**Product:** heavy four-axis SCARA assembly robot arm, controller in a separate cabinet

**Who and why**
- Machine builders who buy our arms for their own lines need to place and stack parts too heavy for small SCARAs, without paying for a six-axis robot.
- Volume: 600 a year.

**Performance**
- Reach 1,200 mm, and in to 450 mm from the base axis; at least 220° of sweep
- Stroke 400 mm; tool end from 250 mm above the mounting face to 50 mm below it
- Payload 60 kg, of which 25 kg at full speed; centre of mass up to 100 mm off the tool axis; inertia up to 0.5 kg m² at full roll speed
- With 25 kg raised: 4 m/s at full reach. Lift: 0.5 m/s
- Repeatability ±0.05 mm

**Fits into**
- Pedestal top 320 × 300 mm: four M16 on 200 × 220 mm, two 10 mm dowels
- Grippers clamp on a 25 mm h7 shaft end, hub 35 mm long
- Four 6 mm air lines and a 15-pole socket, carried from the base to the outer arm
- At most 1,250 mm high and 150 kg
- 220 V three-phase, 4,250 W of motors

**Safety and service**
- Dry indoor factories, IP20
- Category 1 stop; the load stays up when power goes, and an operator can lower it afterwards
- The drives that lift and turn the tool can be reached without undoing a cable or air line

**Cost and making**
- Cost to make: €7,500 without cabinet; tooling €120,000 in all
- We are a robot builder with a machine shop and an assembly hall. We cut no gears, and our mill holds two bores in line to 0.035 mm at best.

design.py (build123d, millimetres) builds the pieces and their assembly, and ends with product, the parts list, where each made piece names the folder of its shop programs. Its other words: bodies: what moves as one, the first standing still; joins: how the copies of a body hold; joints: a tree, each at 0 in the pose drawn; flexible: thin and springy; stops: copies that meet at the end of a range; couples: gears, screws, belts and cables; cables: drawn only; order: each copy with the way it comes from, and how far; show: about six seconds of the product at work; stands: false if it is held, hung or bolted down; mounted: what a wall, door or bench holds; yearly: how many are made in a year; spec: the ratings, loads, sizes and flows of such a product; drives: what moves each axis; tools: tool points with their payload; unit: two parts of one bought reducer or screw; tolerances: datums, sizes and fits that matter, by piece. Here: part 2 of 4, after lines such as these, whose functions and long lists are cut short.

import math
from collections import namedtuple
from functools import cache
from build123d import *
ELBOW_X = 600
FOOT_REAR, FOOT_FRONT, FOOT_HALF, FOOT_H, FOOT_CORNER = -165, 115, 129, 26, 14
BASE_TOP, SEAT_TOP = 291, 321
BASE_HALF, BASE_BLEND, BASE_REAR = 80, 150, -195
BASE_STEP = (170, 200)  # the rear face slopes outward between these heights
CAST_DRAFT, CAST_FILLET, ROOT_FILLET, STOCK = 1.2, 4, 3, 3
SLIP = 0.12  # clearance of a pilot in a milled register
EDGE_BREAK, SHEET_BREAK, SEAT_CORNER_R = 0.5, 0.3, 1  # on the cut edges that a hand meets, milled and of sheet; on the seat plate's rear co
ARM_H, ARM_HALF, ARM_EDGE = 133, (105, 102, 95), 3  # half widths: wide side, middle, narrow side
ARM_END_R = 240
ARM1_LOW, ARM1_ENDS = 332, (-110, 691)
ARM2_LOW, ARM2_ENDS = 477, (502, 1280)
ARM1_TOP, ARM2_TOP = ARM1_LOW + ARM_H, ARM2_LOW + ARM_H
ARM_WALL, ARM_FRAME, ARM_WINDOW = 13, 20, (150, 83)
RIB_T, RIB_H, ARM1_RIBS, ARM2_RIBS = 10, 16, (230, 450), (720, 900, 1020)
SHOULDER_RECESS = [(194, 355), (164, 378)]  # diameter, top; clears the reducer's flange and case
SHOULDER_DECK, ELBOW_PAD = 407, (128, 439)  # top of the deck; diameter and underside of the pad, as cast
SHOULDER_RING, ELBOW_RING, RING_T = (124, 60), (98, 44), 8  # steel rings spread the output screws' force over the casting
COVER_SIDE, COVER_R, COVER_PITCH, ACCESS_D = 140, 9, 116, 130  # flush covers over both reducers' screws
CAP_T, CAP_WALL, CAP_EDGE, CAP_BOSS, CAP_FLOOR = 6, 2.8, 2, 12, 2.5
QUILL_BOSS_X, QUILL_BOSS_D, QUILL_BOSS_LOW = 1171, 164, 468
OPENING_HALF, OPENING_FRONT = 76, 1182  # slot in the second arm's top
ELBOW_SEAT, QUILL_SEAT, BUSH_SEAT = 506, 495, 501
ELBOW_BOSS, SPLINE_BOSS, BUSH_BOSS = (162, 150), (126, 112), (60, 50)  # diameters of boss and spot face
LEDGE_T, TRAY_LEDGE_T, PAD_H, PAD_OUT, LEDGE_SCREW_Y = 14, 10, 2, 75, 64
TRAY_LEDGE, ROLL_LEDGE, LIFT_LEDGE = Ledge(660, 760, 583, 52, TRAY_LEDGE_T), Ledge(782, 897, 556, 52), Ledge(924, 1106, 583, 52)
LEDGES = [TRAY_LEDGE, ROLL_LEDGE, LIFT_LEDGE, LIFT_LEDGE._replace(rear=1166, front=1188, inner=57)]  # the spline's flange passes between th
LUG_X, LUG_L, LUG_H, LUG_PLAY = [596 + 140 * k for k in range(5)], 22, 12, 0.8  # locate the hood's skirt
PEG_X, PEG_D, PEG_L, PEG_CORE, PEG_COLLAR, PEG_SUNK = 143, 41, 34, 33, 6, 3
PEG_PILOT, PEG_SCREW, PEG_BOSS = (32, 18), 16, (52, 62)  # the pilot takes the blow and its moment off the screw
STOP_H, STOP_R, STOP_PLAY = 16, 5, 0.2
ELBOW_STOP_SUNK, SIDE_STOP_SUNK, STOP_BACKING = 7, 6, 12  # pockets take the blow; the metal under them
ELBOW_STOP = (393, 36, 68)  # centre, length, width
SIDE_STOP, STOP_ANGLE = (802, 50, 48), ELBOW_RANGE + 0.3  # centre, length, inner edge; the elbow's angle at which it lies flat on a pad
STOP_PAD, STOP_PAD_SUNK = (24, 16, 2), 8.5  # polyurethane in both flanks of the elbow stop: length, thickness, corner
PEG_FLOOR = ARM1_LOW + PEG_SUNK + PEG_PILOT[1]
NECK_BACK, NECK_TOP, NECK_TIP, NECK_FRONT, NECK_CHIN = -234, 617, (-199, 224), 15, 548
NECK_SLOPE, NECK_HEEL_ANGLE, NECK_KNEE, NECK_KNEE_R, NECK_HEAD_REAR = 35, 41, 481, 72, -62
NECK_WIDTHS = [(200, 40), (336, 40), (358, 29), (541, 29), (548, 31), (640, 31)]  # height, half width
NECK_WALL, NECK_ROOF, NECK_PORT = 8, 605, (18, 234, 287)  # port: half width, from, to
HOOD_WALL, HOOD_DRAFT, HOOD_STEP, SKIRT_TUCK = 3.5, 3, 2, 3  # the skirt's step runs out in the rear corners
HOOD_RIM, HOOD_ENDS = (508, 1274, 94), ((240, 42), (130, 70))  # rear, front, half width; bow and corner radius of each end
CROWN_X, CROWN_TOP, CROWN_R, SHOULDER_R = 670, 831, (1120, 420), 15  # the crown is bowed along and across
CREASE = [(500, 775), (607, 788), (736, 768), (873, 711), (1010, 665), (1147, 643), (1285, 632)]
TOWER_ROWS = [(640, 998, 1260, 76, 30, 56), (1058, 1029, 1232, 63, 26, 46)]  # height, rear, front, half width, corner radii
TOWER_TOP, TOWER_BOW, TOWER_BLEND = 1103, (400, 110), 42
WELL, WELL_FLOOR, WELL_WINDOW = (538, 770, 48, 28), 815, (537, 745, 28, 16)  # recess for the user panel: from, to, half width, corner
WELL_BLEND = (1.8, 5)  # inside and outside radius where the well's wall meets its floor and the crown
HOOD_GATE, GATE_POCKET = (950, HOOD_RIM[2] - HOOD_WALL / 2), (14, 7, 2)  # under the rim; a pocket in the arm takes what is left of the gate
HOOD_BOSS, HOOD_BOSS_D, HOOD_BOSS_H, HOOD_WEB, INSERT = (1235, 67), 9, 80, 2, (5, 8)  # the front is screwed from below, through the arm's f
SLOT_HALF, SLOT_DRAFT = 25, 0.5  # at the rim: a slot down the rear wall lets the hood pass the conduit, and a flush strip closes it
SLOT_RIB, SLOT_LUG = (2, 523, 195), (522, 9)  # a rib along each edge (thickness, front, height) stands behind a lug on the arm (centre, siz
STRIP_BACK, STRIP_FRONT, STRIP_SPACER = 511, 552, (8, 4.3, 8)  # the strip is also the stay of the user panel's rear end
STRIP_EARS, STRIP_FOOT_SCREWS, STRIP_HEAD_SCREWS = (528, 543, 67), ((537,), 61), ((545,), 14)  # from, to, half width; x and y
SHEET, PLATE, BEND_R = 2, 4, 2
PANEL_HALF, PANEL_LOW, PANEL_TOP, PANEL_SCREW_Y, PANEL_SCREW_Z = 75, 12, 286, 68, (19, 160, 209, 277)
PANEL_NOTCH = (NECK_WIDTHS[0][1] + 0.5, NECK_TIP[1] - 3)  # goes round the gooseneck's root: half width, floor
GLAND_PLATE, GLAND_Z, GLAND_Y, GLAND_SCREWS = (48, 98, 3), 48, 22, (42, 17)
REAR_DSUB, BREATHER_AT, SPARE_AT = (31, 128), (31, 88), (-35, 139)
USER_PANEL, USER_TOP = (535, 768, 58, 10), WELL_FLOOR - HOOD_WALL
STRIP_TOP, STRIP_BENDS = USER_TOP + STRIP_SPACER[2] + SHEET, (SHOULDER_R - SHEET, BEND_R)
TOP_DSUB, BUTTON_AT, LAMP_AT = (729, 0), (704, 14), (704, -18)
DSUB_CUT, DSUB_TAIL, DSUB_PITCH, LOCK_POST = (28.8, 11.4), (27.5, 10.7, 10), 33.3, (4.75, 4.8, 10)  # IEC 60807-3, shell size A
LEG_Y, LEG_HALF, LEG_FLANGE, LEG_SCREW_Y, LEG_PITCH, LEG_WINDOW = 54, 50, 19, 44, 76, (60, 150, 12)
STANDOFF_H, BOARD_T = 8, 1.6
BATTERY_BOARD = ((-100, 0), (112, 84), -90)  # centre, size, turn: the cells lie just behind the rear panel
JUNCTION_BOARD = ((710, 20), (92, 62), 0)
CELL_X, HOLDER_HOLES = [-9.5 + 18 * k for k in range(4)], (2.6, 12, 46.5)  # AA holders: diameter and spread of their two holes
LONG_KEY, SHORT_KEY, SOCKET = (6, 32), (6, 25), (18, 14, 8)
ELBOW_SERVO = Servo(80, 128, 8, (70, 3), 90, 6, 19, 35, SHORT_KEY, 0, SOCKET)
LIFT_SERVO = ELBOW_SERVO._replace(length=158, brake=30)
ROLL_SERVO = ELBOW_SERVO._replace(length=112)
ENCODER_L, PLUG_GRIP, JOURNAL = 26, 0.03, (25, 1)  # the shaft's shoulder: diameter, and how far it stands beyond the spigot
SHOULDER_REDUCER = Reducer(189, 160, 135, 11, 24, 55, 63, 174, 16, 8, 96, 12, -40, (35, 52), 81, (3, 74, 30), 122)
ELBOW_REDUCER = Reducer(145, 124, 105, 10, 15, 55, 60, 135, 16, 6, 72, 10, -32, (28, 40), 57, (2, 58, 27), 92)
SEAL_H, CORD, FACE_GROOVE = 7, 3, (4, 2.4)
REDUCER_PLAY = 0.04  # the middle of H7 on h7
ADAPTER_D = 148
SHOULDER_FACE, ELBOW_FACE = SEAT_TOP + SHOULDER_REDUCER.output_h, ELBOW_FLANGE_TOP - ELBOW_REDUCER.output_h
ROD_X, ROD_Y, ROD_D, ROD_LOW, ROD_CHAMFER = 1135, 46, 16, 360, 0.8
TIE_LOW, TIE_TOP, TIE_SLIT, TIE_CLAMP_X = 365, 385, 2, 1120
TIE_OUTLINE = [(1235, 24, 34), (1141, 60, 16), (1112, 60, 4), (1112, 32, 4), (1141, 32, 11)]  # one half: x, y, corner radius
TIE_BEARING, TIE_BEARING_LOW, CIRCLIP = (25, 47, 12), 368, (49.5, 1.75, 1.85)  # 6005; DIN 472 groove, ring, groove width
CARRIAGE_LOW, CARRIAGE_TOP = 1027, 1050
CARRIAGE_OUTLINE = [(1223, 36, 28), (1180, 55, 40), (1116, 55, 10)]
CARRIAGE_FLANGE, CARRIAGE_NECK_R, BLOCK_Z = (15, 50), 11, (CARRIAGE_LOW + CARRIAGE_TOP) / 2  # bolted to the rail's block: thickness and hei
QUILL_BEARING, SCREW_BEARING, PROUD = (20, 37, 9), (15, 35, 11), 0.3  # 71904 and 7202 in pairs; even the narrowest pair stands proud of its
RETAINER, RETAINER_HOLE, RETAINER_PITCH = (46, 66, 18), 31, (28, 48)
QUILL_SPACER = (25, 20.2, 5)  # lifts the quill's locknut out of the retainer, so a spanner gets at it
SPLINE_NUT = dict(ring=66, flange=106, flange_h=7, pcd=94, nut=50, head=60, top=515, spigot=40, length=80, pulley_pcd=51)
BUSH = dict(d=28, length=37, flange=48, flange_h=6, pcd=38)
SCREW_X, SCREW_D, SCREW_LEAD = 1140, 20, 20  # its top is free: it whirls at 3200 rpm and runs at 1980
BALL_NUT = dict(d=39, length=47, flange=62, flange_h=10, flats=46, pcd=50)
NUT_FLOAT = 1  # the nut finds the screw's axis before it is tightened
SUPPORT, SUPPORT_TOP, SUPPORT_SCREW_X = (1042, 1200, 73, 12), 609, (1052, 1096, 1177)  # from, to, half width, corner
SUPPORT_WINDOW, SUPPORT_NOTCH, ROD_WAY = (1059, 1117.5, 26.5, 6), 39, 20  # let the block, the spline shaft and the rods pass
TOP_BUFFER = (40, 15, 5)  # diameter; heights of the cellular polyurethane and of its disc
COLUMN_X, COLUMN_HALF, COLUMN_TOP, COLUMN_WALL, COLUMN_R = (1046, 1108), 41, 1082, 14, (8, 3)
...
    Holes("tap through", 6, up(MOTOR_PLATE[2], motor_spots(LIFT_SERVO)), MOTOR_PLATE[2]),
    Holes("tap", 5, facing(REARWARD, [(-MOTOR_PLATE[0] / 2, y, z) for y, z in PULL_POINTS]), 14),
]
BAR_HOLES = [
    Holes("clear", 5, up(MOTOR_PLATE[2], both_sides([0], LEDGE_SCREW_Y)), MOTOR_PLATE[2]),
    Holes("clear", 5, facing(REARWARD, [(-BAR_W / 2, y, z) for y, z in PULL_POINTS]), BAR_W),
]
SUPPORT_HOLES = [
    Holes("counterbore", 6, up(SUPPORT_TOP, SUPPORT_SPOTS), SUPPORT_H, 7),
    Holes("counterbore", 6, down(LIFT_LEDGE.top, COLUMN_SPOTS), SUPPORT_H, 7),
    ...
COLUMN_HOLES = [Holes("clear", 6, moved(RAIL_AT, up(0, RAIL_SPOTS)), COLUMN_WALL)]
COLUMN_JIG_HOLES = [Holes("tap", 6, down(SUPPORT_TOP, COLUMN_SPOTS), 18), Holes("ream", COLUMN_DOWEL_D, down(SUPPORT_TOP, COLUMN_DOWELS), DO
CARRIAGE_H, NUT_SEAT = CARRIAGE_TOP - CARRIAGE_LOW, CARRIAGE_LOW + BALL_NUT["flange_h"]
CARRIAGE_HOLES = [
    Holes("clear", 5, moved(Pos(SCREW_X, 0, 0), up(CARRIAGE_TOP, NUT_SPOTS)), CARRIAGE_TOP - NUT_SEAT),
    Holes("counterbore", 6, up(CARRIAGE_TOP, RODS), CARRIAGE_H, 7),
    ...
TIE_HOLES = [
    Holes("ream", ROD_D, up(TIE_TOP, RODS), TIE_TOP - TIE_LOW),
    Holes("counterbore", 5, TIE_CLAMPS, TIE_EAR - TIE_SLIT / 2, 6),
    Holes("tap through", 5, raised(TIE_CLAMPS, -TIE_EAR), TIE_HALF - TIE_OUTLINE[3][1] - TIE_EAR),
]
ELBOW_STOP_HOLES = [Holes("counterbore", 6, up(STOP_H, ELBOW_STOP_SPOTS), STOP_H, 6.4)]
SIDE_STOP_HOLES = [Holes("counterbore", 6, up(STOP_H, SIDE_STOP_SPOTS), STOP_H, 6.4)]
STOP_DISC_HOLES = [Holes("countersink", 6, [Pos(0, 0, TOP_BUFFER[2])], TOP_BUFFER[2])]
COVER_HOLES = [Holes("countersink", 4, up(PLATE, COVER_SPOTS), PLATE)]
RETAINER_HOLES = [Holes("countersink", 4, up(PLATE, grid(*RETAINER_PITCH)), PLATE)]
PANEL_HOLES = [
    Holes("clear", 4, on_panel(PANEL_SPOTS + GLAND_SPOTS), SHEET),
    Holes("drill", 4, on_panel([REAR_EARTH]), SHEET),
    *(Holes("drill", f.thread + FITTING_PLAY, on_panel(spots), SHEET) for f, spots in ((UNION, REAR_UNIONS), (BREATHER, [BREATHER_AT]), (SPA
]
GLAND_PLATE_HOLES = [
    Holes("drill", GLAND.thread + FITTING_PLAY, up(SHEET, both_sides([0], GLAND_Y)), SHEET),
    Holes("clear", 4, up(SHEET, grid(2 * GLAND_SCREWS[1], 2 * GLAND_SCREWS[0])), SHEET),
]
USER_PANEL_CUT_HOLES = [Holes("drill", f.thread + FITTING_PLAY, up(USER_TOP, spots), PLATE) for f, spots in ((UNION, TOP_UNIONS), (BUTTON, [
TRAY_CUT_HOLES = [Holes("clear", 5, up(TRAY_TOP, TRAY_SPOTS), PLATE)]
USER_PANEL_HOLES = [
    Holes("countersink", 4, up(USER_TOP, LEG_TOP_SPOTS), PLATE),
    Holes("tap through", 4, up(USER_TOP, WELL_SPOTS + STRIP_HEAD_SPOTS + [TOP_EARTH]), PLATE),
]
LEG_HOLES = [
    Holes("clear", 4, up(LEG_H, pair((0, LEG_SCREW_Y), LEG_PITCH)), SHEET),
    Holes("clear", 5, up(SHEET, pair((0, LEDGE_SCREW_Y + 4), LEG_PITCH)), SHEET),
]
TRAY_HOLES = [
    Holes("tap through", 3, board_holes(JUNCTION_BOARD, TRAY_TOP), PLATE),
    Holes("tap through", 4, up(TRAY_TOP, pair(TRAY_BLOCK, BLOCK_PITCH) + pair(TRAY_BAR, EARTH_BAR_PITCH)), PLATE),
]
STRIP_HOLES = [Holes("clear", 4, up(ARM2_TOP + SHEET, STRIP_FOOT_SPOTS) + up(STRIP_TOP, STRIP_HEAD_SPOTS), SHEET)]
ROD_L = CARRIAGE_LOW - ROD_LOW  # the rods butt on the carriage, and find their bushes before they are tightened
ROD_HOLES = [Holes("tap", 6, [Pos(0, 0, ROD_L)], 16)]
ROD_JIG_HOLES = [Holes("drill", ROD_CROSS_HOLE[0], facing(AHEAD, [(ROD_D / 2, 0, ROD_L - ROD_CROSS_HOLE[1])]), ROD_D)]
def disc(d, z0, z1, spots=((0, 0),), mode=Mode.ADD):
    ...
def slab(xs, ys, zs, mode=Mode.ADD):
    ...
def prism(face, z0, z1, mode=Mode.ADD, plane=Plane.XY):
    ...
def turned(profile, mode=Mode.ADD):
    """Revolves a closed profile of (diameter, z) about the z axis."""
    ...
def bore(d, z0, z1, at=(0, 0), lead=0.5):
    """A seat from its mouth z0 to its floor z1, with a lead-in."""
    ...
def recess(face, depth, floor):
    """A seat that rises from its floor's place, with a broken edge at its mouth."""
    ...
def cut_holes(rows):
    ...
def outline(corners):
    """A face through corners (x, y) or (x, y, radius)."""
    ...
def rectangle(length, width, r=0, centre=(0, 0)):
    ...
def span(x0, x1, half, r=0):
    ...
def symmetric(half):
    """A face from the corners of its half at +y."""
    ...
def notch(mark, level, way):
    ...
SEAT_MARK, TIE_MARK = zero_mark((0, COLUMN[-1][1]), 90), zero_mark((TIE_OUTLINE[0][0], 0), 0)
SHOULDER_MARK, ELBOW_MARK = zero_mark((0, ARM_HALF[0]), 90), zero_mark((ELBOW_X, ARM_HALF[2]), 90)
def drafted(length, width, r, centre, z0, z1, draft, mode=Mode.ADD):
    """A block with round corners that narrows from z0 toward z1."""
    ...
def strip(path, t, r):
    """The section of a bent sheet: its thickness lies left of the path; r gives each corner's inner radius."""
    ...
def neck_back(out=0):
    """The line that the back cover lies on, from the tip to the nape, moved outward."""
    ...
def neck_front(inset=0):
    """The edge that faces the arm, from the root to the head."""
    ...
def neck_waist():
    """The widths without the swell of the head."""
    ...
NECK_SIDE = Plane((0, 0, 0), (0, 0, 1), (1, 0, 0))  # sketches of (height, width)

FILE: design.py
def neck_blank(widths, round_from):
    """Parted at y = 0, with its front edges rounded above that height."""
    root, half = [(BASE_REAR + STOCK, NECK_TIP[1] - 30), (BASE_REAR + STOCK, SEAT_TOP), (BASE_REAR, SEAT_TOP + 8)], NECK_WIDTHS[0][1]
    side = Plane.XZ * outline([*root, *neck_front(), (NECK_FRONT, NECK_TOP + STOCK), (NECK_HEAD_REAR - 25, NECK_TOP + STOCK), (NECK_BACK - 25, NECK_KNEE + 20), (NECK_BACK - 25, NECK_TIP[1] - 30)])
    ahead = Plane.XZ * outline([(BASE_REAR, 0), *neck_front(), (NECK_FRONT, 700), (100, 700), (100, 0)])
    with BuildPart() as blank:
        extrude(side, amount=half + 1, both=True, taper=CAST_DRAFT)
        prism(symmetric(widths), -300, 100, KEEP, NECK_SIDE)
        fillet([edge for edge in blank.edges() if all(abs(p.Y) > 1 and p.Z > round_from and ahead.distance_to((p.X, 0, p.Z)) < 1 for p in (edge @ 0, edge @ 1))], CAST_FILLET)
    return blank.part


@cache
def neck_skin():
    """The gooseneck before the core shapes its back and its two seats are cut."""
    with BuildPart() as skin:
        add(neck_blank(NECK_WIDTHS, NECK_CHIN - 0.5))
        slab((-300, 100), (-50, 50), (0, NECK_WIDTHS[3][0]), CUT)
        add(neck_blank(neck_waist(), NECK_WIDTHS[2][0] - 1))
    return skin.part


@cache
def neck_room():
    """What the core forms: the cable channel, its port and the seat of the back cover."""
    tip, heel, knee, nape = neck_back()
    lip = NECK_HEAD_REAR + 7
    channel = [(BASE_REAR - NECK_WALL, NECK_PORT[1] - 2), *neck_front(NECK_WALL), (NECK_FRONT - NECK_WALL, NECK_ROOF, 4), (lip, NECK_ROOF, 3), (lip, NECK_NAPE - 6), (-300, NECK_NAPE - 6), (-300, NECK_PORT[1] - 2)]
    with BuildPart() as room:
        prism(outline(channel), -50, 50, plane=Plane.XZ)
        prism(symmetric([(z, half - NECK_WALL) for z, half in neck_waist()]), -320, 100, KEEP, NECK_SIDE)
        fillet([edge for edge in room.edges() if abs(edge.center().Y) > 1 and edge.center().X > NECK_BACK + 20 and min(v.X for v in edge.vertices()) > NECK_BACK], 3)
        prism(rectangle(NECK_PORT[2] - NECK_PORT[1], 2 * NECK_PORT[0], 3, ((NECK_PORT[1] + NECK_PORT[2]) / 2, 0)), BASE_REAR - NECK_WALL - 1, BASE_REAR + 10, plane=NECK_SIDE)
        behind = [(-150, tip[1]), tip, (*heel, BEND_R), (*knee, NECK_KNEE_R), nape, (nape[0], 660), (-320, 660), (-320, 150), (-150, 150)]
        prism(outline(behind), -50, 50, plane=Plane.XZ)
    return room.part


def make_gooseneck():
    with BuildPart() as neck:
        add(neck_skin())
        add(neck_room(), mode=CUT)
        slab((BASE_REAR, 0), (-50, 50), (150, SEAT_TOP + 20), CUT)
        slab((-100, 50), (-50, 50), (NECK_TOP, 660), CUT)
        cut_holes(NECK_HOLES)
    return neck.part


def make_gooseneck_cover():
    with BuildPart() as cover:
        prism(strip(neck_back(), SHEET, (BEND_R, NECK_KNEE_R)), -50, 50, plane=Plane.XZ)
        prism(symmetric(neck_waist()), -300, 100, KEEP, NECK_SIDE)
        back = cover.faces().filter_by(lambda face: face.normal_at().X < -0.5)
        chamfer([edge for edge in back.edges() if sum(edge in face.edges() for face in back) == 1], SHEET_BREAK)
        cut_holes(NECK_COVER_HOLES)
    return cover.part


# ======== Arms


def arm_section(inset=0, r=ARM_EDGE):
    """The bowed section, from its wide side upward."""
    wide, middle, narrow = (w - inset for w in ARM_HALF)
    with BuildSketch() as section:
        with BuildLine():
            for side in (-1, 1):
                ThreePointArc((side * wide, inset), (side * middle, ARM_H / 2), (side * narrow, ARM_H - inset))
            Line((-wide, inset), (wide, inset))
            Line((-narrow, ARM_H - inset), (narrow, ARM_H - inset))
        make_face()
        fillet(section.vertices(), r)
    return section.face()


def arm_plan(ends, inset=0, half=130):
    """Both ends are bowed, seen from above."""
    rear, front = ends[0] + arm_end(half, inset), ends[1] - arm_end(half, inset)
    bows = [Edge.make_three_point_arc((rear, half), (ends[0] + inset, 0), (rear, -half)), Edge.make_three_point_arc((front, -half), (ends[1] - inset, 0), (front, half))]
    return Face(Wire([bows[0], Edge.make_line((rear, -half), (front, -half)), bows[1], Edge.make_line((front, half), (rear, half))]))


def end_bows(ends, out=0):
    """The two arcs of an arm's ends, moved outward."""
    return arm_plan(ends, -out, ARM_HALF[0] + 5).edges().filter_by(GeomType.CIRCLE)


def break_ends(ends, level, way):
    """Chamfers the edges where a milled face meets both ends; the metal lies that way from it."""
    for bow in end_bows(ends):
        outward, start, lift = (bow @ 0 - bow.arc_center).normalized(), bow @ 0 + Vector(0, 0, level), Vector(0, 0, way)
        section = Face(Wire.make_polygon([start + (outward * u + lift * v) * EDGE_BREAK for u, v in ((-2, -1), (1, -1), (1, 2))]))
        sweep(section, Pos(0, 0, level) * bow, mode=CUT)


ARM1_ACROSS = Plane((0, 0, ARM1_LOW), (0, 1, 0), (1, 0, 0))
ARM2_ACROSS = Plane((0, 0, ARM2_TOP), (0, -1, 0), (1, 0, 0))


def arm_hollow(across, ends, ribs):
    """The room between the end frames, less ring ribs, with a window through each frame."""
    with BuildPart() as room:
        prism(arm_section(ARM_WALL, 2 * CAST_FILLET), *ends, plane=across)
        prism(arm_plan(ends, ARM_FRAME), 300, 700, KEEP)
        fillet([edge for edge in room.edges() if edge.bounding_box().size.X < 100], CAST_FILLET)
        for x in ribs:
            prism(Face(arm_section().wire(), [arm_section(ARM_WALL + RIB_H, RIB_H).wire()]), x - RIB_T / 2, x + RIB_T / 2, CUT, across)
            fillet(room.edges(Select.NEW), ROOT_FILLET)
        for tip, way in zip(ends, (1, -1)):
            prism(rectangle(*ARM_WINDOW, 12, (0, ARM_H / 2)), *sorted((tip - way * 5, tip + way * 50)), plane=across)
    return room.part


def arm_ends(ends, caps):
    """The sand beyond both ends, with a flat seat for each boss of the caps."""
    with BuildPart() as sand:
        prism(Face(span(ends[0] - 80, ends[1] + 80, 140).wire(), [arm_plan(ends).wire()]), 300, 700)
        with Locations(on_each(caps, CAP_SEATS)):
            Cylinder(CAP_BOSS / 2 + 1, 15, align=STANDING)
    return sand.part


@cache
def first_arm_room():
    cup = SHOULDER_RECESS[0][0] + 2 * ARM_WALL - 4, SHOULDER_RECESS[1][0] + 2 * ARM_WALL - 4
    step = SHOULDER_RECESS[0][1] + ARM_WALL
    with BuildPart() as room:
        add(arm_hollow(ARM1_ACROSS, ARM1_ENDS, ARM1_RIBS))
        turned([(0, ARM1_LOW), (cup[0], ARM1_LOW), (cup[0], step - 6), (cup[1], step + 8), (cup[1], SHOULDER_DECK - 14), (cup[1] - 28, SHOULDER_DECK), (0, SHOULDER_DECK)], CUT)
        for side in (-1, 1):  # webs that tie the cup to the walls
            slab((-RIB_T / 2, RIB_T / 2), (side * 70, side * 110), (ARM1_LOW, ARM1_TOP), CUT)
        slab((70, ARM1_RIBS[0]), (-RIB_T / 2, RIB_T / 2), (ARM1_LOW, ARM1_LOW + ARM_WALL + RIB_H - 3), CUT)
        drafted(PEG_BOSS[0], PEG_BOSS[0], 20, (PEG_X, 0), ARM1_LOW, ARM1_LOW + PEG_BOSS[1], 2, CUT)
        drafted(ELBOW_STOP[1] + 16, ELBOW_STOP[2] + 16, 10, (ELBOW_STOP[0], 0), ARM1_TOP, ARM1_TOP - ELBOW_STOP_SUNK - STOP_BACKING, 2, CUT)
        fillet(room.edges(Select.NEW), ROOT_FILLET)
        disc(ELBOW_PAD[0], ELBOW_PAD[1], ARM1_TOP, [ELBOW], CUT)
        disc(ACCESS_D, SHOULDER_DECK + 10, ARM1_TOP + 30)
        disc(ACCESS_D, ARM1_LOW - 30, ARM1_LOW + 40, [ELBOW])
        add(arm_ends(ARM1_ENDS, CAPS[:2]))
    return room.part


def cover_seat(centre=(0, 0)):
    return rectangle(COVER_SIDE + 1, COVER_SIDE + 1, COVER_R, centre)


def elbow_stop_seat():
    return rectangle(*(size + 2 * STOP_PLAY for size in ELBOW_STOP[1:]), STOP_R)


def side_stop_plan(play=0):
    """Seen from below, with its inner edge on the x axis. Its gable lies flat on a pad of the elbow stop, and is alike both ways, so one piece fits both sides."""
    lean, half, pad = 180 - STOP_ANGLE, SIDE_STOP[1] / 2 + play, ELBOW_STOP[2] / 2 + STOP_PAD[1] - STOP_PAD_SUNK
    ridge = (SIDE_STOP[0] - ELBOW_X) * tan(lean) - (pad - play) / math.cos(math.radians(lean)) - SIDE_STOP[2]
    eaves, r = ridge - half * tan(lean), STOP_R + play
    return outline([(-half, -play, r), (half, -play, r), (half, eaves, r), (0, ridge, r), (-half, eaves, r)])


def face_groove(reducer):
    """The mean diameter of the groove for the O-ring that seals round an output's bolts and cranks."""
    return reducer.face_ring + CORD


def make_first_arm():
    with BuildPart() as arm:
        prism(arm_section(), ARM1_ENDS[0] - 5, ARM1_ENDS[1] + 5, plane=ARM1_ACROSS)
        add(first_arm_room(), mode=CUT)
        for d, top in SHOULDER_RECESS:
            bore(d, ARM1_LOW, top, lead=EDGE_BREAK)
        bore(SHOULDER_REDUCER.output, SHOULDER_RECESS[1][1], SHOULDER_FACE)
        bore(ELBOW_REDUCER.output, ARM1_TOP, ELBOW_FACE, ELBOW)
        for place in COVERS:
            recess(cover_seat(), PLATE, place)
        for reducer, face in ((SHOULDER_REDUCER, Pos(0, 0, SHOULDER_FACE)), (ELBOW_REDUCER, Pos(*ELBOW, ELBOW_FACE) * FLIP)):
            add(face * tube(face_groove(reducer) + FACE_GROOVE[0], face_groove(reducer) - FACE_GROOVE[0], FACE_GROOVE[1]), mode=CUT)
        for (d, _), place in zip((SHOULDER_RING, ELBOW_RING), RINGS):
            with Locations(place):
                Cylinder(d / 2 + 1, STOCK, align=STANDING, mode=CUT)
        notch(SHOULDER_MARK, ARM1_LOW, 1)
        notch(ELBOW_MARK, ARM1_TOP, -1)
        break_ends(ARM1_ENDS, ARM1_LOW, 1)
        break_ends(ARM1_ENDS, ARM1_TOP, -1)
        recess(elbow_stop_seat(), ELBOW_STOP_SUNK, ELBOW_STOP_AT)
        bore(PEG_D + 1, ARM1_LOW, ARM1_LOW + PEG_SUNK, (PEG_X, 0), EDGE_BREAK)
        disc(PEG_PILOT[0], ARM1_LOW, PEG_FLOOR, [(PEG_X, 0)], CUT)
        cut_holes(ARM1_HOLES + ARM1_JIG_HOLES)
    return arm.part


def arm_opening():
    return span(ELBOW_X - OPENING_HALF, OPENING_FRONT + OPENING_HALF, OPENING_HALF, OPENING_HALF)


@cache
def second_arm_skin():
    with BuildPart() as skin:
        prism(arm_section(), ARM2_ENDS[0] - 30, ARM2_ENDS[1] + 30, plane=ARM2_ACROSS)
        with Locations((QUILL_BOSS_X, 0, QUILL_BOSS_LOW)):
            Cone(QUILL_BOSS_D / 2 - 0.5, QUILL_BOSS_D / 2, ARM2_LOW + 1 - QUILL_BOSS_LOW, align=STANDING)
        width = HOOD_RIM[2] - HOOD_WALL - LUG_PLAY - OPENING_HALF - 2  # lugs for the hood lean in as its skirt does
        for spot in both_sides(LUG_X, OPENING_HALF + 2 + width / 2):
            drafted(LUG_L, width, 3, spot, ARM2_TOP, ARM2_TOP + LUG_H, HOOD_DRAFT)
        for spot in both_sides(SLOT_LUG[:1], SLOT_HALF + SLOT_RIB[0] + LUG_PLAY + SLOT_LUG[1] / 2):  # these keep its slot from spreading
            drafted(SLOT_LUG[1], SLOT_LUG[1], 2, spot, ARM2_TOP, ARM2_TOP + LUG_H, HOOD_DRAFT)
        drafted(*GATE_POCKET[:2], 3, HOOD_GATE, ARM2_TOP, ARM2_TOP - GATE_POCKET[2], 10, CUT)
    return skin.part


@cache
def second_arm_room():
    with BuildPart() as room:
        add(arm_hollow(ARM2_ACROSS, ARM2_ENDS, ()))
        prism(arm_opening(), ARM2_TOP - 30, ARM2_TOP + 30)
        disc(ELBOW_BOSS[0], ARM2_LOW, ELBOW_SEAT + STOCK, [ELBOW], CUT)
        fillet(room.edges(Select.NEW), ROOT_FILLET - 1)
        for x in ARM2_RIBS:
            slab((x - RIB_T / 2, x + RIB_T / 2), (-110, 110), (ARM2_LOW, ARM2_LOW + ARM_WALL + RIB_H), CUT)
            fillet(room.edges(Select.NEW), ROOT_FILLET)
        disc(SPLINE_BOSS[0], ARM2_LOW, QUILL_SEAT + STOCK, [TOOL], CUT)
        disc(BUSH_BOSS[0], ARM2_LOW, BUSH_SEAT + STOCK, RODS, CUT)
        for side in (-1, 1):
            slab((SIDE_STOP[0] - SIDE_STOP[1] / 2 - 6, SIDE_STOP[0] + SIDE_STOP[1] / 2 + 6), (side * (SIDE_STOP[2] - 6), side * 110), (ARM2_LOW, ARM2_LOW + SIDE_STOP_SUNK + STOP_BACKING), CUT)
            for x0, x1, top, inner, thick in LEDGES:
                slab((x0, x1), (side * inner, side * 110), (top - PAD_H - thick, top - PAD_H), CUT)
                slab((x0, x1), (side * inner, side * PAD_OUT), (top - PAD_H - 1, top + STOCK), CUT)
        disc(ELBOW_REDUCER.case - 2 * STOCK, ARM2_LOW - 30, ELBOW_SEAT + 10, [ELBOW])
        disc(SPLINE_NUT["ring"] - 2 * STOCK, QUILL_BOSS_LOW - 30, QUILL_SEAT + 10, [TOOL])
        add(arm_ends(ARM2_ENDS, CAPS[2:]))
    return room.part


# As they open in the underside: diameter, mouth, far end, centre
ARM2_BORES = [(ELBOW_REDUCER.case, ARM2_LOW, ELBOW_SEAT, ELBOW), (SPLINE_NUT["ring"], QUILL_BOSS_LOW, QUILL_SEAT, TOOL), *((BUSH["d"], QUILL_BOSS_LOW, BUSH_SEAT, rod) for rod in RODS)]


def make_second_arm():
    with BuildPart() as arm:
        add(second_arm_skin())
        add(second_arm_room(), mode=CUT)
        disc(ELBOW_BOSS[1], ELBOW_SEAT, ELBOW_SEAT + STOCK, [ELBOW], CUT)
        bore(ELBOW_REDUCER.case, ELBOW_SEAT, ARM2_LOW, ELBOW)
        disc(SPLINE_BOSS[1], QUILL_SEAT, BUSH_SEAT + STOCK, [TOOL], CUT)
        disc(BUSH_BOSS[1], BUSH_SEAT, BUSH_SEAT + STOCK, RODS, CUT)
        bore(SPLINE_NUT["ring"], QUILL_SEAT, QUILL_BOSS_LOW, TOOL)
        for d, mouth, floor, at in ARM2_BORES:
            bore(d, mouth, floor, at, EDGE_BREAK)
        for x0, x1, top, *_ in LEDGES:
            slab((x0, x1), (-PAD_OUT, PAD_OUT), (top, top + STOCK), CUT)
        for place in SIDE_STOPS:
            recess(side_stop_plan(STOP_PLAY), SIDE_STOP_SUNK, place)
        notch(ELBOW_MARK, ARM2_LOW, 1)
        break_ends(ARM2_ENDS, ARM2_LOW, 1)
        cut_holes(ARM2_HOLES + ARM2_JIG_HOLES + ARM2_DRAIN_HOLES)
    return arm.part


def cap_bow(x, mode):
    """The cylinder of an arm's end, grown so that its tip lies at x."""
    with Locations(Pos(-ARM_END_R, 0, ARM_H / 2) * Rot(0, 0, 180)):
        Cylinder(ARM_END_R + x, 2 * ARM_H, mode=mode)


def cap_block(inset, r):
    """The arm's section, drafted along the pull."""
    deep = arm_end(ARM_HALF[0]) + 5
    loft([Plane.YZ.offset(x) * arm_section(inset + (x + deep) * tan(0.7), r) for x in (-deep, CAP_T + 1)], ruled=True)


@cache
def cap_skin():
    with BuildPart() as skin:
        cap_block(0, ARM_EDGE)
        cap_bow(CAP_T, KEEP)
        fillet(skin.faces().sort_by(Axis.X)[-1].edges(), CAP_EDGE)
    return skin.part


def cap_room():
    with BuildPart() as room:
        cap_block(CAP_WALL, 1.5)
        cap_bow(CAP_T - CAP_WALL, KEEP)
    return room.part


def cap_bosses():
    with BuildPart() as bosses:
        with Locations(CAP_SEATS):
            Cone(CAP_BOSS / 2, CAP_BOSS / 2 + 0.25, 14, align=STANDING)
        cap_bow(CAP_T - 1, KEEP)
    return bosses.part


def make_end_cap():
    with BuildPart() as cap:
        add(cap_skin())
        add(cap_room(), mode=CUT)
        cap_bow(0, CUT)
        add(cap_bosses())
        with Locations(raised(CAP_SEATS, CAP_FLOOR)):
            Cone(4.1, 4.35, 14, align=STANDING, mode=CUT)
        cut_holes([Holes("clear", 4, raised(CAP_SEATS, CAP_FLOOR), CAP_FLOOR)])
    return cap.part


def make_access_cover():
    with BuildPart() as cover:
        prism(rectangle(COVER_SIDE, COVER_SIDE, COVER_R), 0, PLATE)
        cut_holes(COVER_HOLES)
    return cover.part


def clamp_ring_holes(reducer):
    return [Holes("clear", reducer.out_bolt, up(RING_T, output_spots(reducer)), RING_T)]


def make_clamp_ring(size, reducer):
    with BuildPart() as clamp:
        add(tube(*size, RING_T))
        cut_holes(clamp_ring_holes(reducer))
    return clamp.part


def make_shoulder_ring():
    return make_clamp_ring(SHOULDER_RING, SHOULDER_REDUCER)


def make_elbow_ring():
    return make_clamp_ring(ELBOW_RING, ELBOW_REDUCER)


# ======== Hood


def hood_plan(z, x0, x1, half, rear, front):
    """Flat sides between two bowed ends; rear and front give each end's bow and corner radius."""

    def end(tip, way, bow, r):
        centre, angle = (tip - way * (bow - math.sqrt((bow - r) ** 2 - (half - r) ** 2)), half - r), math.degrees(math.asin((half - r) / (bow - r)))
        corner = [polar(r, 90 - way * (90 - a), centre) for a in (90, (90 + angle) / 2, angle)]
        return [(x, way * y, z) for x, y in [*corner, (tip, 0), *((x, -y) for x, y in corner[::-1])]]

    nose, tail = end(x1, 1, *front), end(x0, -1, *rear)
    arcs = [[Edge.make_three_point_arc(*points[k : k + 3]) for k in (0, 2, 4)] for points in (nose, tail)]
    return Face(Wire([Edge.make_line(tail[-1], nose[0]), *arcs[0], Edge.make_line(nose[-1], tail[0]), *arcs[1]]))


def skirt_plan(z, inset, tuck=0):
    inset += (z - ARM2_TOP) * tan(HOOD_DRAFT)
    return hood_plan(z, HOOD_RIM[0] + inset + tuck, HOOD_RIM[1] - inset, HOOD_RIM[2] - inset, *((bow - inset, r - inset) for bow, r in HOOD_ENDS))


def tower_plan(row, inset, rise=0):
    z, x0, x1, half, rear, front = row
    return hood_plan(z + rise, x0 + inset, x1 - inset, half - inset, (TOWER_BOW[0] - inset, rear - 0.4 * inset), (TOWER_BOW[1] - inset, front - 0.75 * inset))


@cache
def hood_body(wall):
    """The hood's outside (wall 0), or the room within it."""
    low, edge = ARM2_TOP - 2 * wall, TOWER_TOP - TOWER_ROWS[1][0] - wall
    with BuildPart() as skirt:  # stands a step proud, up to the crease
        loft([skirt_plan(z, wall, SKIRT_TUCK) for z in (low, CROWN_TOP)], ruled=True)
        with BuildSketch(Plane.XZ):
            with BuildLine():
                crease = Spline([(x, z - wall) for x, z in CREASE])
                Polyline(crease @ 1, (CREASE[-1][0], low - 5), (CREASE[0][0], low - 5), crease @ 0)
            make_face()
        extrude(amount=120, both=True, mode=KEEP)
    with BuildPart() as body:
        loft([skirt_plan(z, wall + HOOD_STEP) for z in (low, CROWN_TOP + 5)], ruled=True)
        with Locations(Pos(CROWN_X, 0, CROWN_TOP - CROWN_R[0]) * Rot(90, 0, -90)):
            Torus(CROWN_R[0] - CROWN_R[1], CROWN_R[1] - wall, mode=KEEP)
        fillet(body.faces().filter_by(GeomType.TORUS).edges(), SHOULDER_R - wall)
        loft([tower_plan(row, wall) for row in TOWER_ROWS], ruled=True)
        fillet(body.edges(Select.NEW), TOWER_BLEND + wall)
        loft([tower_plan(TOWER_ROWS[1], wall + edge - run, rise) for run, rise in (polar(edge, a) for a in range(0, 91, 15))])
        add(skirt.part)
        drafted(WELL[1] - WELL[0] + 2 * wall + 4, 2 * (WELL[2] + wall + 2), WELL[3] + wall, ((WELL[0] + WELL[1]) / 2, 0), WELL_FLOOR + 22 - wall, WELL_FLOOR - wall, 5, CUT)
        at_floor, at_crown = WELL_BLEND[::-1] if wall else WELL_BLEND
        fillet(body.edges(Select.NEW), at_crown)
        fillet(body.faces().filter_by(Plane.XY).sort_by_distance((CROWN_X, 0, WELL_FLOOR))[0].edges(), at_floor)
    return body.part


def hood_window():
    """Over the user panel."""
    rear, front, half, r = WELL_WINDOW
    with BuildPart() as window:
        drafted(front - rear + 1, 2 * half + 1, r, ((rear + front) / 2, 0), WELL_FLOOR + 2, USER_TOP - 2, 4)
    return window.part


def slot_half(z, play=0):
    return SLOT_HALF - (z - ARM2_TOP) * tan(SLOT_DRAFT) - play


def hood_slot(play=0):
    """From the window down to the rim. With the elbow straight, the hood lifts off past the strip and the conduit, and no line is undone."""
    with BuildPart() as slot:
        prism(symmetric([(z, slot_half(z, play)) for z in (ARM2_TOP - 1, CROWN_TOP)]), HOOD_RIM[0], STRIP_FRONT + 1, plane=NECK_SIDE)
    return slot.part

@cache
def hood_room():
    """What the core forms: it leaves two bosses, cored up to the roof, each tied to the wall by a web, and a pad whose edges are the slot's ribs."""
    draft, (rib, front, height) = HOOD_BOSS_H * tan(0.5), SLOT_RIB
    swell = height * tan(SLOT_DRAFT)
    with BuildPart() as bosses:
        drafted(2 * (front + swell - HOOD_RIM[0]), 2 * (SLOT_HALF + rib + swell), swell + 0.5, (HOOD_RIM[0], 0), ARM2_TOP + height, ARM2_TOP, SLOT_DRAFT)
        for x, y in HOOD_BOSSES:
            with Locations(about((x, y, ARM2_TOP), math.copysign(50, y))):
                Cone(HOOD_BOSS_D / 2, HOOD_BOSS_D / 2 + draft, HOOD_BOSS_H, align=STANDING)
                Wedge(2 * HOOD_BOSS_D, HOOD_BOSS_H, HOOD_WEB, 0, -draft, 2 * HOOD_BOSS_D, HOOD_WEB + draft, rotation=(90, 0, 0), align=(Align.MIN, Align.MIN, Align.CENTER))
                Cylinder(INSERT[0] / 2, INSERT[1] + 1, align=STANDING, mode=CUT)
                Cone(INSERT[0] / 2, INSERT[0] / 2 - draft, HOOD_BOSS_H, align=STANDING, mode=CUT)
    return hood_body(HOOD_WALL) - bosses.part


def make_hood():
    with BuildPart() as hood:
        add(hood_body(0))
        add(hood_room(), mode=CUT)
        add(hood_window(), mode=CUT)
        add(hood_slot(), mode=CUT)
        cut_holes(HOOD_HOLES)
    return hood.part


# ======== Panels and brackets


def dsub_cut(spot):
    """The shell's opening, with an open ear for each post."""
    with BuildSketch() as cut:
        with Locations(spot):
            RectangleRounded(*DSUB_CUT[::-1], 2)
            SlotCenterToCenter(DSUB_PITCH, CLEAR[3], rotation=90)
    return cut.face()


def rear_panel_path():
    return [(FOOT_REAR, PANEL_LOW), (FOOT_REAR, BASE_STEP[0]), (BASE_REAR, BASE_STEP[1]), (BASE_REAR, PANEL_TOP)]


def gland_window():
    return rectangle(2 * GLAND_Y + 38, 37, 18, (0, GLAND_Z))


def make_rear_panel():
    with BuildPart() as panel:
        prism(strip(rear_panel_path(), SHEET, (BEND_R + SHEET, BEND_R)), -PANEL_HALF, PANEL_HALF, plane=Plane.XZ)
        slab((-220, -150), (-PANEL_NOTCH[0], PANEL_NOTCH[0]), (PANEL_NOTCH[1], PANEL_TOP + 1), CUT)
        for face in (gland_window(), dsub_cut(REAR_DSUB)):
            prism(face, -180, -150, CUT, Plane.YZ)
        cut_holes(PANEL_HOLES)
    return panel.part


def make_gland_plate():
    with BuildPart() as plate:
        prism(rectangle(*GLAND_PLATE), 0, SHEET)
        cut_holes(GLAND_PLATE_HOLES)
    return plate.part


def make_user_panel():
    low = USER_TOP - PLATE
    with BuildPart() as panel:
        prism(span(*USER_PANEL), low, USER_TOP)
        prism(dsub_cut(TOP_DSUB), low, USER_TOP, CUT)
        cut_holes(USER_PANEL_CUT_HOLES + USER_PANEL_HOLES)
    return panel.part


def leg_path():
    return [(LEG_Y + SHEET - LEG_FLANGE, LEG_H - SHEET), (LEG_Y, LEG_H - SHEET), (LEG_Y, 0), (LEG_Y + SHEET + LEG_FLANGE, 0)]


def make_bracket_leg():
    with BuildPart() as leg:
        prism(strip(leg_path(), SHEET, (BEND_R, BEND_R)), -LEG_HALF, LEG_HALF, plane=Plane.YZ)
        prism(rectangle(*LEG_WINDOW, (0, LEG_H / 2)), -100, 100, CUT, Plane.XZ)  # a hand reaches the plugs through it
        cut_holes(LEG_HOLES)
    return leg.part


def hood_strip_path():
    return [(STRIP_FRONT, STRIP_TOP), (STRIP_BACK + (STRIP_TOP - ARM2_TOP) * tan(HOOD_DRAFT), STRIP_TOP), (STRIP_BACK, ARM2_TOP), (STRIP_EARS[1], ARM2_TOP)]


def make_hood_strip():
    """Fills the hood's slot and carries the user panel's rear end; it stays on the arm when the hood comes off."""
    with BuildPart() as cover:
        prism(strip(hood_strip_path(), SHEET, STRIP_BENDS), -SLOT_HALF, SLOT_HALF, plane=Plane.XZ)
        add(hood_slot(LUG_PLAY), mode=KEEP)
        prism(span(*STRIP_EARS), ARM2_TOP, ARM2_TOP + SHEET)
        cut_holes(STRIP_HOLES)
    return cover.part


def tray_plan():
    return span(*TRAY_LEDGE[:2], PAD_OUT, 4)


def make_junction_tray():
    with BuildPart() as tray:
        prism(tray_plan(), TRAY_LEDGE.top, TRAY_TOP)
        cut_holes(TRAY_CUT_HOLES + TRAY_HOLES)
    return tray.part


def bare_board(board, holders=()):
    with BuildPart() as pcb:
        prism(rectangle(*board[1]), 0, BOARD_T)
        disc(3.2, 0, BOARD_T, board_spots(board), CUT)
        for x in holders:
            disc(HOLDER_HOLES[0], 0, BOARD_T, pair((x, 0), *HOLDER_HOLES[1:]), CUT)
    return pcb.part


def make_battery_board():
    return bare_board(BATTERY_BOARD, CELL_X)


def make_junction_board():
    return bare_board(JUNCTION_BOARD)


# ======== Stops


PEG_LOW, PEG_SINK = 0.5 - PEG_PILOT[1], PEG_SCREW + 1
PEG_FOOT = [(PEG_PILOT[0] - SLIP - 1, PEG_LOW), (PEG_PILOT[0] - SLIP, PEG_LOW + 0.5), (PEG_PILOT[0] - SLIP, 0), (PEG_D, 0)]
PEG_BODY = [(PEG_CORE - 1, PEG_L), (PEG_CORE, PEG_L - 0.5), (PEG_CORE, PEG_COLLAR), (PEG_D, PEG_COLLAR)]


def make_stop_peg():
    """Stands on its seat at z = 0, with its pilot below."""
    with BuildPart() as peg:
        turned([(0, PEG_LOW), *PEG_FOOT, *PEG_BODY[::-1], (0, PEG_L)])
        cut_holes([Holes("counterbore", PEG_SCREW, [Pos(0, 0, PEG_L)], PEG_L - PEG_LOW, PEG_SINK)])
    return peg.part


def tube(d, bore_d, h):
    with BuildPart() as piece:
        disc(d, 0, h)
        disc(bore_d, 0, h, mode=CUT)
    return piece.part


def make_peg_buffer():
    return tube(PEG_D, PEG_CORE, PEG_L - PEG_COLLAR)


def elbow_stop_plan():
    """Each flank has a recess in which its pad can bulge."""
    x, y, recess, floor = ELBOW_STOP[1] / 2, ELBOW_STOP[2] / 2, STOP_PAD[0] / 2 + 1, ELBOW_STOP[2] / 2 - STOP_PAD_SUNK
    return symmetric([(x, y, STOP_R), (recess, y), (recess, floor, STOP_PAD[2]), (-recess, floor, STOP_PAD[2]), (-recess, y), (-x, y, STOP_R)])


def stop_block(plan, holes):
    with BuildPart() as block:
        prism(plan, 0, STOP_H)
        cut_holes(holes)
    return block.part


def make_elbow_stop():
    return stop_block(elbow_stop_plan(), ELBOW_STOP_HOLES)


def make_side_stop():
    return stop_block(side_stop_plan(), SIDE_STOP_HOLES)


def make_stop_buffer():
    with BuildPart() as pad:
        prism(rectangle(*STOP_PAD), 0, STOP_H - ELBOW_STOP_SUNK)
    return pad.part


def make_stop_disc():
    with BuildPart() as stop:
        disc(TOP_BUFFER[0], 0, TOP_BUFFER[2])
        cut_holes(STOP_DISC_HOLES)
    return stop.part


def make_top_buffer():
    return tube(TOP_BUFFER[0], SCREW_D, TOP_BUFFER[1])


# ======== Drive parts that the maker machines


def adapter_bores():
    """The reducer's side and the motor's side, each from its mouth inward."""
    r, (spigot, spigot_h) = ELBOW_REDUCER, ELBOW_SERVO.spigot
    floor, neck, ledge = r.spigot + 1, r.seal[0] + 6, ADAPTER_H - spigot_h - 1
    reducer = [(r.case + 2, 0), (r.case, 1), (r.case, floor), (r.seal[1] + 1, floor), (r.seal[1], floor + 0.5), (r.seal[1], floor + SEAL_H), (neck, floor + SEAL_H)]
    return reducer, [(spigot + 1, ADAPTER_H), (spigot, ADAPTER_H - 0.5), (spigot, ledge), (neck, ledge)]


ADAPTER_RIM = [(ADAPTER_D - 1, 0), (ADAPTER_D, 0.5), (ADAPTER_D, ADAPTER_H - 0.5), (ADAPTER_D - 1, ADAPTER_H)]


def make_motor_adapter():
    reducer_side, motor_side = adapter_bores()
    with BuildPart() as adapter:
        turned(ADAPTER_RIM + motor_side + reducer_side[::-1])
        cut_holes(ADAPTER_HOLES)
    return adapter.part


def motor_plate_plan():
    return rectangle(*MOTOR_PLATE[:2], 5)


def plate_slots():
    return [rectangle(CLEAR[6] + PLATE_SLOT_TRAVEL, CLEAR[6], CLEAR[6] / 2, spot) for spot in SLOT_SPOTS]


def make_motor_plate():
    with BuildPart() as plate:
        prism(motor_plate_plan(), 0, MOTOR_PLATE[2])
        bore(LIFT_SERVO.spigot[0], MOTOR_PLATE[2], 0)
        for slot in plate_slots():
            prism(slot, 0, MOTOR_PLATE[2], CUT)
        cut_holes(MOTOR_PLATE_HOLES)
    return plate.part


def make_tension_bar():
    with BuildPart() as bar:
        Box(BAR_W, MOTOR_PLATE[1], MOTOR_PLATE[2], align=STANDING)
        cut_holes(BAR_HOLES)
    return bar.part


SCREW_SHOULDER, QUILL_BEARING_TOP = SUPPORT_TOP + PROUD, CARRIAGE_TOP + PROUD
SCREW_BEARING_LOW, QUILL_SHOULDER = SCREW_SHOULDER - 2 * SCREW_BEARING[2], QUILL_BEARING_TOP - 2 * QUILL_BEARING[2]


def support_plan():
    rear, front, half, r = SUPPORT
    notch_r = SUPPORT_NOTCH / 2
    return symmetric([(front - notch_r, notch_r, notch_r), (front, notch_r), (front, half, r), (rear, half, r)])


def make_screw_support():
    """The lift's foot. Its screws are tightened at the bottom of the stroke, where the quill and the rods have centred it."""
    with BuildPart() as support:
        prism(support_plan(), LIFT_LEDGE.top, SUPPORT_TOP)
        prism(span(*SUPPORT_WINDOW), LIFT_LEDGE.top, SUPPORT_TOP, CUT)
        bore(SCREW_BEARING[1], SUPPORT_TOP, SCREW_BEARING_LOW, SCREW_AT)
        disc(SCREW_BEARING[1] - 5, LIFT_LEDGE.top, SUPPORT_TOP, [SCREW_AT], CUT)
        cut_holes(SUPPORT_HOLES)
    return support.part


def column_corners():
    """One half of the extruded channel."""
    (back, tips), inner, (large, small) = COLUMN_X, COLUMN_HALF - COLUMN_WALL, COLUMN_R
    return [(RAIL_X + RAIL_SUNK, inner, small), (tips, inner, small), (tips, COLUMN_HALF, small), (back, COLUMN_HALF, large)]


def rail_seat():
    """Seen from the front; it runs out at both ends of the column."""
    return rectangle(RAIL["width"] + 0.2, RAIL_L + 60, 10, (0, (SUPPORT_TOP + COLUMN_TOP) / 2))


def make_lift_column():
    with BuildPart() as column:
        prism(symmetric(column_corners()), SUPPORT_TOP, COLUMN_TOP)
        prism(rail_seat(), RAIL_X, RAIL_X + RAIL_SUNK, CUT, Plane.YZ)
        cut_holes(COLUMN_HOLES + COLUMN_JIG_HOLES)
    return column.part


def make_bearing_retainer():
    with BuildPart() as plate:
        prism(rectangle(*RETAINER), 0, PLATE)
        disc(RETAINER_HOLE, 0, PLATE, mode=CUT)
        cut_holes(RETAINER_HOLES)
    return plate.part


def make_quill_spacer():
    return tube(*QUILL_SPACER)


def make_end_washer():
    return tube(END_WASHER[0], CLEAR[6], END_WASHER[1])


SPACER_LOW = LIFT_LEDGE.top - 1
SPACER = (SCREW_BEARING[0] + 6, SCREW_BEARING[0] + 0.2, SCREW_BEARING_LOW - SPACER_LOW)


def make_pulley_spacer():
    return tube(*SPACER)


def nut_pocket():
    return rectangle(BALL_NUT["flats"] + NUT_FLOAT, BALL_NUT["flange"] + NUT_FLOAT, 10, SCREW_AT)


def carriage_plan():
    neck = BLOCK["width"] / 2
    return symmetric([*CARRIAGE_OUTLINE, (CARRIAGE_OUTLINE[-1][0], neck, CARRIAGE_NECK_R), (BLOCK_X, neck)])


def carriage_flange():
    return span(BLOCK_X, BLOCK_X + CARRIAGE_FLANGE[0], BLOCK["width"] / 2)


FLANGE_LOW, FLANGE_TOP = (BLOCK_Z + way * CARRIAGE_FLANGE[1] / 2 for way in (-1, 1))


def make_carriage():
    with BuildPart() as carriage:
        prism(carriage_plan(), CARRIAGE_LOW, CARRIAGE_TOP)
        prism(carriage_flange(), FLANGE_LOW, FLANGE_TOP)
        bore(QUILL_BEARING[1], CARRIAGE_TOP, QUILL_SHOULDER, TOOL)
        disc(QUILL_BEARING[1] - 6, CARRIAGE_LOW, CARRIAGE_TOP, [TOOL], CUT)
        prism(nut_pocket(), CARRIAGE_LOW, NUT_SEAT, CUT)
        bore(BALL_NUT["d"] + NUT_FLOAT, NUT_SEAT, CARRIAGE_TOP, SCREW_AT)
        cut_holes(CARRIAGE_HOLES)
    return carriage.part


def make_guide_rod():
    with BuildPart() as rod:
        disc(ROD_D, 0, ROD_L)
        chamfer(rod.edges().filter_by(GeomType.CIRCLE), ROD_CHAMFER)
        cut_holes(ROD_HOLES + ROD_JIG_HOLES)
    return rod.part


CIRCLIP_LOW = TIE_BEARING_LOW + TIE_BEARING[2]


def make_tie_plate():
    with BuildPart() as plate:
        prism(symmetric(TIE_OUTLINE), TIE_LOW, TIE_TOP)
        bore(TIE_BEARING[1], TIE_TOP, TIE_BEARING_LOW, TOOL)
        disc(TIE_BEARING[1] - 5, TIE_LOW, TIE_TOP, [TOOL], CUT)
        disc(CIRCLIP[0], CIRCLIP_LOW, CIRCLIP_LOW + CIRCLIP[2], [TOOL], CUT)
        for _, y in RODS:
            slab((TIE_OUTLINE[2][0] - 1, ROD_X), (y - TIE_SLIT / 2, y + TIE_SLIT / 2), (TIE_LOW, TIE_TOP), CUT)
        notch(TIE_MARK, TIE_TOP, -1)  # the collar's slit points away from it at zero
        cut_holes(TIE_HOLES)
    return plate.part


# ======== Bought units. Motors and reducers have their mounting face on z = 0 and their output toward +z.


def keyway(d, width, z0, z1, mode=CUT):
    """The room of a DIN 6885 key on the +x side of a shaft of diameter d."""
    low = d / 2 - 0.6 * width
    prism(rectangle(width, z1 - z0, width / 2, (0, (z0 + z1) / 2)), low, low + width, mode, Plane.YZ)


def hub_keyway(d, width, z0, z1):
    slab((0, d / 2 + 0.4 * width + 0.3), (-width / 2, width / 2), (z0, z1), CUT)


def make_key(width, length):
    """Lies along z, with a shaft's skin at x = 0."""
    with BuildPart() as key:
        keyway(0, width, -length, 0, Mode.ADD)
    return key.part


def motor_flange(servo, z0, z1, hole):
    prism(rectangle(servo.frame, servo.frame, 0.07 * servo.frame), z0, z1)
    disc(hole, z0, z1, motor_spots(servo), CUT)


def socket_places(servo):
    """Power socket, then encoder socket."""
    return [Location(Plane((servo.frame / 2, 0, z), x_dir=(0, 1, 0), z_dir=(1, 0, 0))) for z in (-servo.length + ENCODER_L + 14, -servo.length + ENCODER_L / 2)]


def socket_plan(size, less=0):
    """A cut corner keys the plug."""
    a, b = size[0] / 2 - less, size[1] / 2 - less
    return outline([(-a, -b), (a, -b), (a, b - 2), (a - 2, b), (-a, b)])


def socket(size, place):
    prism(socket_plan(size), -3, size[2], plane=Plane(place))
    prism(socket_plan(size, 2), 2, size[2], CUT, Plane(place))


def motor_frame(servo, z0, z1):
    prism(rectangle(servo.frame, servo.frame, 0.07 * servo.frame), z0, z1)
    for x, y in motor_spots(servo):  # flutes for the screws' heads and the driver
        prism(rectangle(2 * COUNTERBORE[servo.screw], 2 * COUNTERBORE[servo.screw], 4, [v + math.copysign(COUNTERBORE[servo.screw] / 2, v) for v in (x, y)]), z0, z1, CUT)


def shaft_shoulder(servo):
    return servo.spigot[1] + JOURNAL[1]


def rotor_profile(servo, gap=0):
    """Shaft, magnet stack and rear journal; gap grows it to the room that it turns in."""
    rear, core = -servo.length + ENCODER_L, 0.55 * servo.frame + 2 * gap
    journal, shoulder, stack = JOURNAL[0] + 2 * gap, shaft_shoulder(servo), (rear + servo.brake + 16 - gap, -servo.flange - 12 + gap)
    return [(0, rear - 10 - gap), (10 + 2 * gap, rear - 10 - gap), (10 + 2 * gap, rear + 2 - gap), (journal, rear + 2 - gap), (journal, stack[0]), (core, stack[0]), (core, stack[1]), (journal, stack[1]), (journal, shoulder), (0, shoulder)]


def make_stator(servo):
    rear = -servo.length + ENCODER_L + servo.brake
    with BuildPart() as stator:
        motor_frame(servo, rear, -servo.flange)
        motor_flange(servo, -servo.flange, 0, CLEAR[servo.screw])
        turned([(0, 0), (servo.spigot[0], 0), (servo.spigot[0], servo.spigot[1] - 0.5), (servo.spigot[0] - 1, servo.spigot[1]), (0, servo.spigot[1])])
        turned(rotor_profile(servo, 0.3), CUT)
        if not servo.brake:
            socket(servo.socket, socket_places(servo)[0])
    return stator.part


def make_brake(servo):
    rear = -servo.length + ENCODER_L
    with BuildPart() as brake:
        motor_frame(servo, rear, rear + servo.brake)
        turned(rotor_profile(servo, 0.3), CUT)
        socket(servo.socket, socket_places(servo)[0])
    return brake.part


def make_encoder(servo):
    with BuildPart() as encoder:
        disc(servo.frame - 2, -servo.length, -servo.length + ENCODER_L)
        chamfer(encoder.edges().sort_by(Axis.Z)[0], 3)
        turned(rotor_profile(servo, 0.3), CUT)
        socket(SOCKET, socket_places(servo)[1])
    return encoder.part


def shaft_end(d, z0, z1, key):
    turned([(0, z0), (d, z0), (d, z1 - 0.5), (d - 1, z1), (0, z1)])
    keyway(d, key[0], z1 - 2 - key[1], z1 - 2)
    disc(6, z1 - 16, z1, mode=CUT)


def make_rotor(servo):
    with BuildPart() as rotor:
        turned(rotor_profile(servo))
        shaft_end(servo.shaft, shaft_shoulder(servo), servo.reach, servo.key)
    return rotor.part


def make_motor_plug(size=SOCKET):
    """An angled plug on its socket's place; the lead leaves along +x."""
    with BuildPart() as plug:
        prism(socket_plan(size, 2 - PLUG_GRIP), 2, size[2])
        prism(rectangle(size[0] + 8, size[1] + 2, 3, (3, 0)), size[2], size[2] + 12)
    return plug.part


def carrier_profile(r, gap=0):
    """The output carrier: a spool that runs in the two main bearings, with the cycloid discs in its waist."""
    d, waist, low = r.output - REDUCER_PLAY + 2 * gap, 0.8 * r.output + 2 * gap, -r.spigot + 2
    return [(0, low - 10 * gap), (d, low - 10 * gap), (d, 12 + gap), (waist, 12 + gap), (waist, r.case_h - 18 - gap), (d, r.case_h - 18 - gap), (d, r.output_h - 0.5), (d - 1, r.output_h), (0, r.output_h)]


def spigot_ring(r):
    """Bore and height of the O-ring on the case's spigot."""
    return r.case - 2 * CORD + 1, -r.spigot / 2 - 0.5


def make_reducer_case(r):
    groove, d = spigot_ring(r), r.case - REDUCER_PLAY
    with BuildPart() as case:
        turned([(0, -r.spigot), (d - 1, -r.spigot), (d, -r.spigot + 0.5), (d, 0), (r.flange, 0), (r.flange, r.flange_h), (d, r.flange_h), (d, r.case_h - 1), (d - 2, r.case_h), (0, r.case_h)])
        turned(carrier_profile(r, 0.3), CUT)
        turned([(groove[0] + 0.2, groove[1] - 2), (r.case + 1, groove[1] - 2), (r.case + 1, groove[1] + 2), (groove[0] + 0.2, groove[1] + 2)], CUT)
        disc(CLEAR[r.bolt], 0, r.flange_h, ring(r.pcd, r.bolts), CUT)
    return case.part


def make_reducer_output(r):
    cranks, spread, pocket = r.cranks
    with BuildPart() as carrier:
        turned(carrier_profile(r))
        disc(r.seal[0] + 1, -r.spigot, r.output_h, mode=CUT)
        disc(pocket, r.output_h - 8, r.output_h, ring(spread, cranks, 180 / cranks), CUT)
        disc(r.out_bolt, r.output_h - 2 * r.out_bolt, r.output_h, output_spots(r), CUT)
    return carrier.part


def gear_screw_seat(r, servo):
    return r.motor_z + servo.reach + 18


def make_input_gear(r, servo):
    """Keyed on the motor's shaft; the lip seal runs on its sleeve."""
    low, tip, d = r.motor_z + servo.spigot[1] + 2, r.motor_z + servo.reach, r.seal[0]
    with BuildPart() as gear:
        turned([(0, low), (d - 2, low), (d, low + 2), (d, tip + 10), (0.7 * d, tip + 14), (0.7 * d, r.output_h - 8), (0, r.output_h - 8)])
        disc(servo.shaft, low, tip, mode=CUT)
        hub_keyway(servo.shaft, servo.key[0], low, tip)
        disc(CLEAR[6], tip, r.output_h, mode=CUT)
        disc(COUNTERBORE[6], gear_screw_seat(r, servo), r.output_h, mode=CUT)
    return gear.part


def make_o_ring(bore_d):
    with BuildPart() as seal:
        Torus((bore_d + CORD) / 2, CORD / 2)
    return seal.part


def make_shaft_seal(d, outer):
    with BuildPart() as seal:
        turned([(d, 0), (outer, 0), (outer, SEAL_H), (outer - 3, SEAL_H), (outer - 3, 2), (d + 4, 2), (d + 4, SEAL_H - 1), (d, SEAL_H - 1)])
    return seal.part


def gearhead_carrier(gap=0):
    d, journal, shoulder = 62 + 2 * gap, JOURNAL[0] + 2 * gap, shaft_shoulder(ROLL_SERVO)
    return [(0, 32 - GEARHEAD_L - gap), (d, 32 - GEARHEAD_L - gap), (d, -26 + gap), (journal, -26 + gap), (journal, shoulder), (0, shoulder)]


def make_gearhead_housing():
    """Two stages. Its motor flange is turned 45 degrees, so a driver passes it."""
    s = ROLL_SERVO
    with BuildPart() as housing:
        disc(s.frame, -GEARHEAD_L, -s.flange)
        motor_flange(s, -s.flange, 0, CLEAR[s.screw])
        prism(Rot(0, 0, 45) * rectangle(s.frame + 1, s.frame + 1, 6), -GEARHEAD_L, -GEARHEAD_L + 18)
        for x, y in motor_spots(s):
            disc(COUNTERBORE[s.screw] + 1, -GEARHEAD_L, -s.flange, [(x, y)], CUT)
        disc(s.spigot[0], 0, s.spigot[1])
        disc(s.spigot[0], -GEARHEAD_L, -GEARHEAD_L + s.spigot[1] + 1, mode=CUT)
        disc(33, -GEARHEAD_L, 38 - GEARHEAD_L, mode=CUT)
        turned(gearhead_carrier(0.3), CUT)
        disc(s.screw, -GEARHEAD_L, -GEARHEAD_L + 15, ring(s.pcd, 4), CUT)
    return housing.part


def make_gearhead_output():
    with BuildPart() as carrier:
        turned(gearhead_carrier())
        disc(33, -GEARHEAD_L, 56 - GEARHEAD_L, mode=CUT)
        shaft_end(ROLL_SERVO.shaft, shaft_shoulder(ROLL_SERVO), GEARHEAD_REACH, LONG_KEY)
    return carrier.part


def make_gearhead_sun():
    s, low = ROLL_SERVO, -GEARHEAD_L + ROLL_SERVO.spigot[1] + 2
    with BuildPart() as sun:
        disc(32, low, 40 - GEARHEAD_L)
        disc(10, 40 - GEARHEAD_L, 55.5 - GEARHEAD_L)
        disc(s.shaft, low, -GEARHEAD_L + s.reach, mode=CUT)
        hub_keyway(s.shaft, s.key[0], low, -GEARHEAD_L + s.reach)
    return sun.part


def pulley_height(drive):
    return drive.width + 2 + 2 * PULLEY_FLANGE
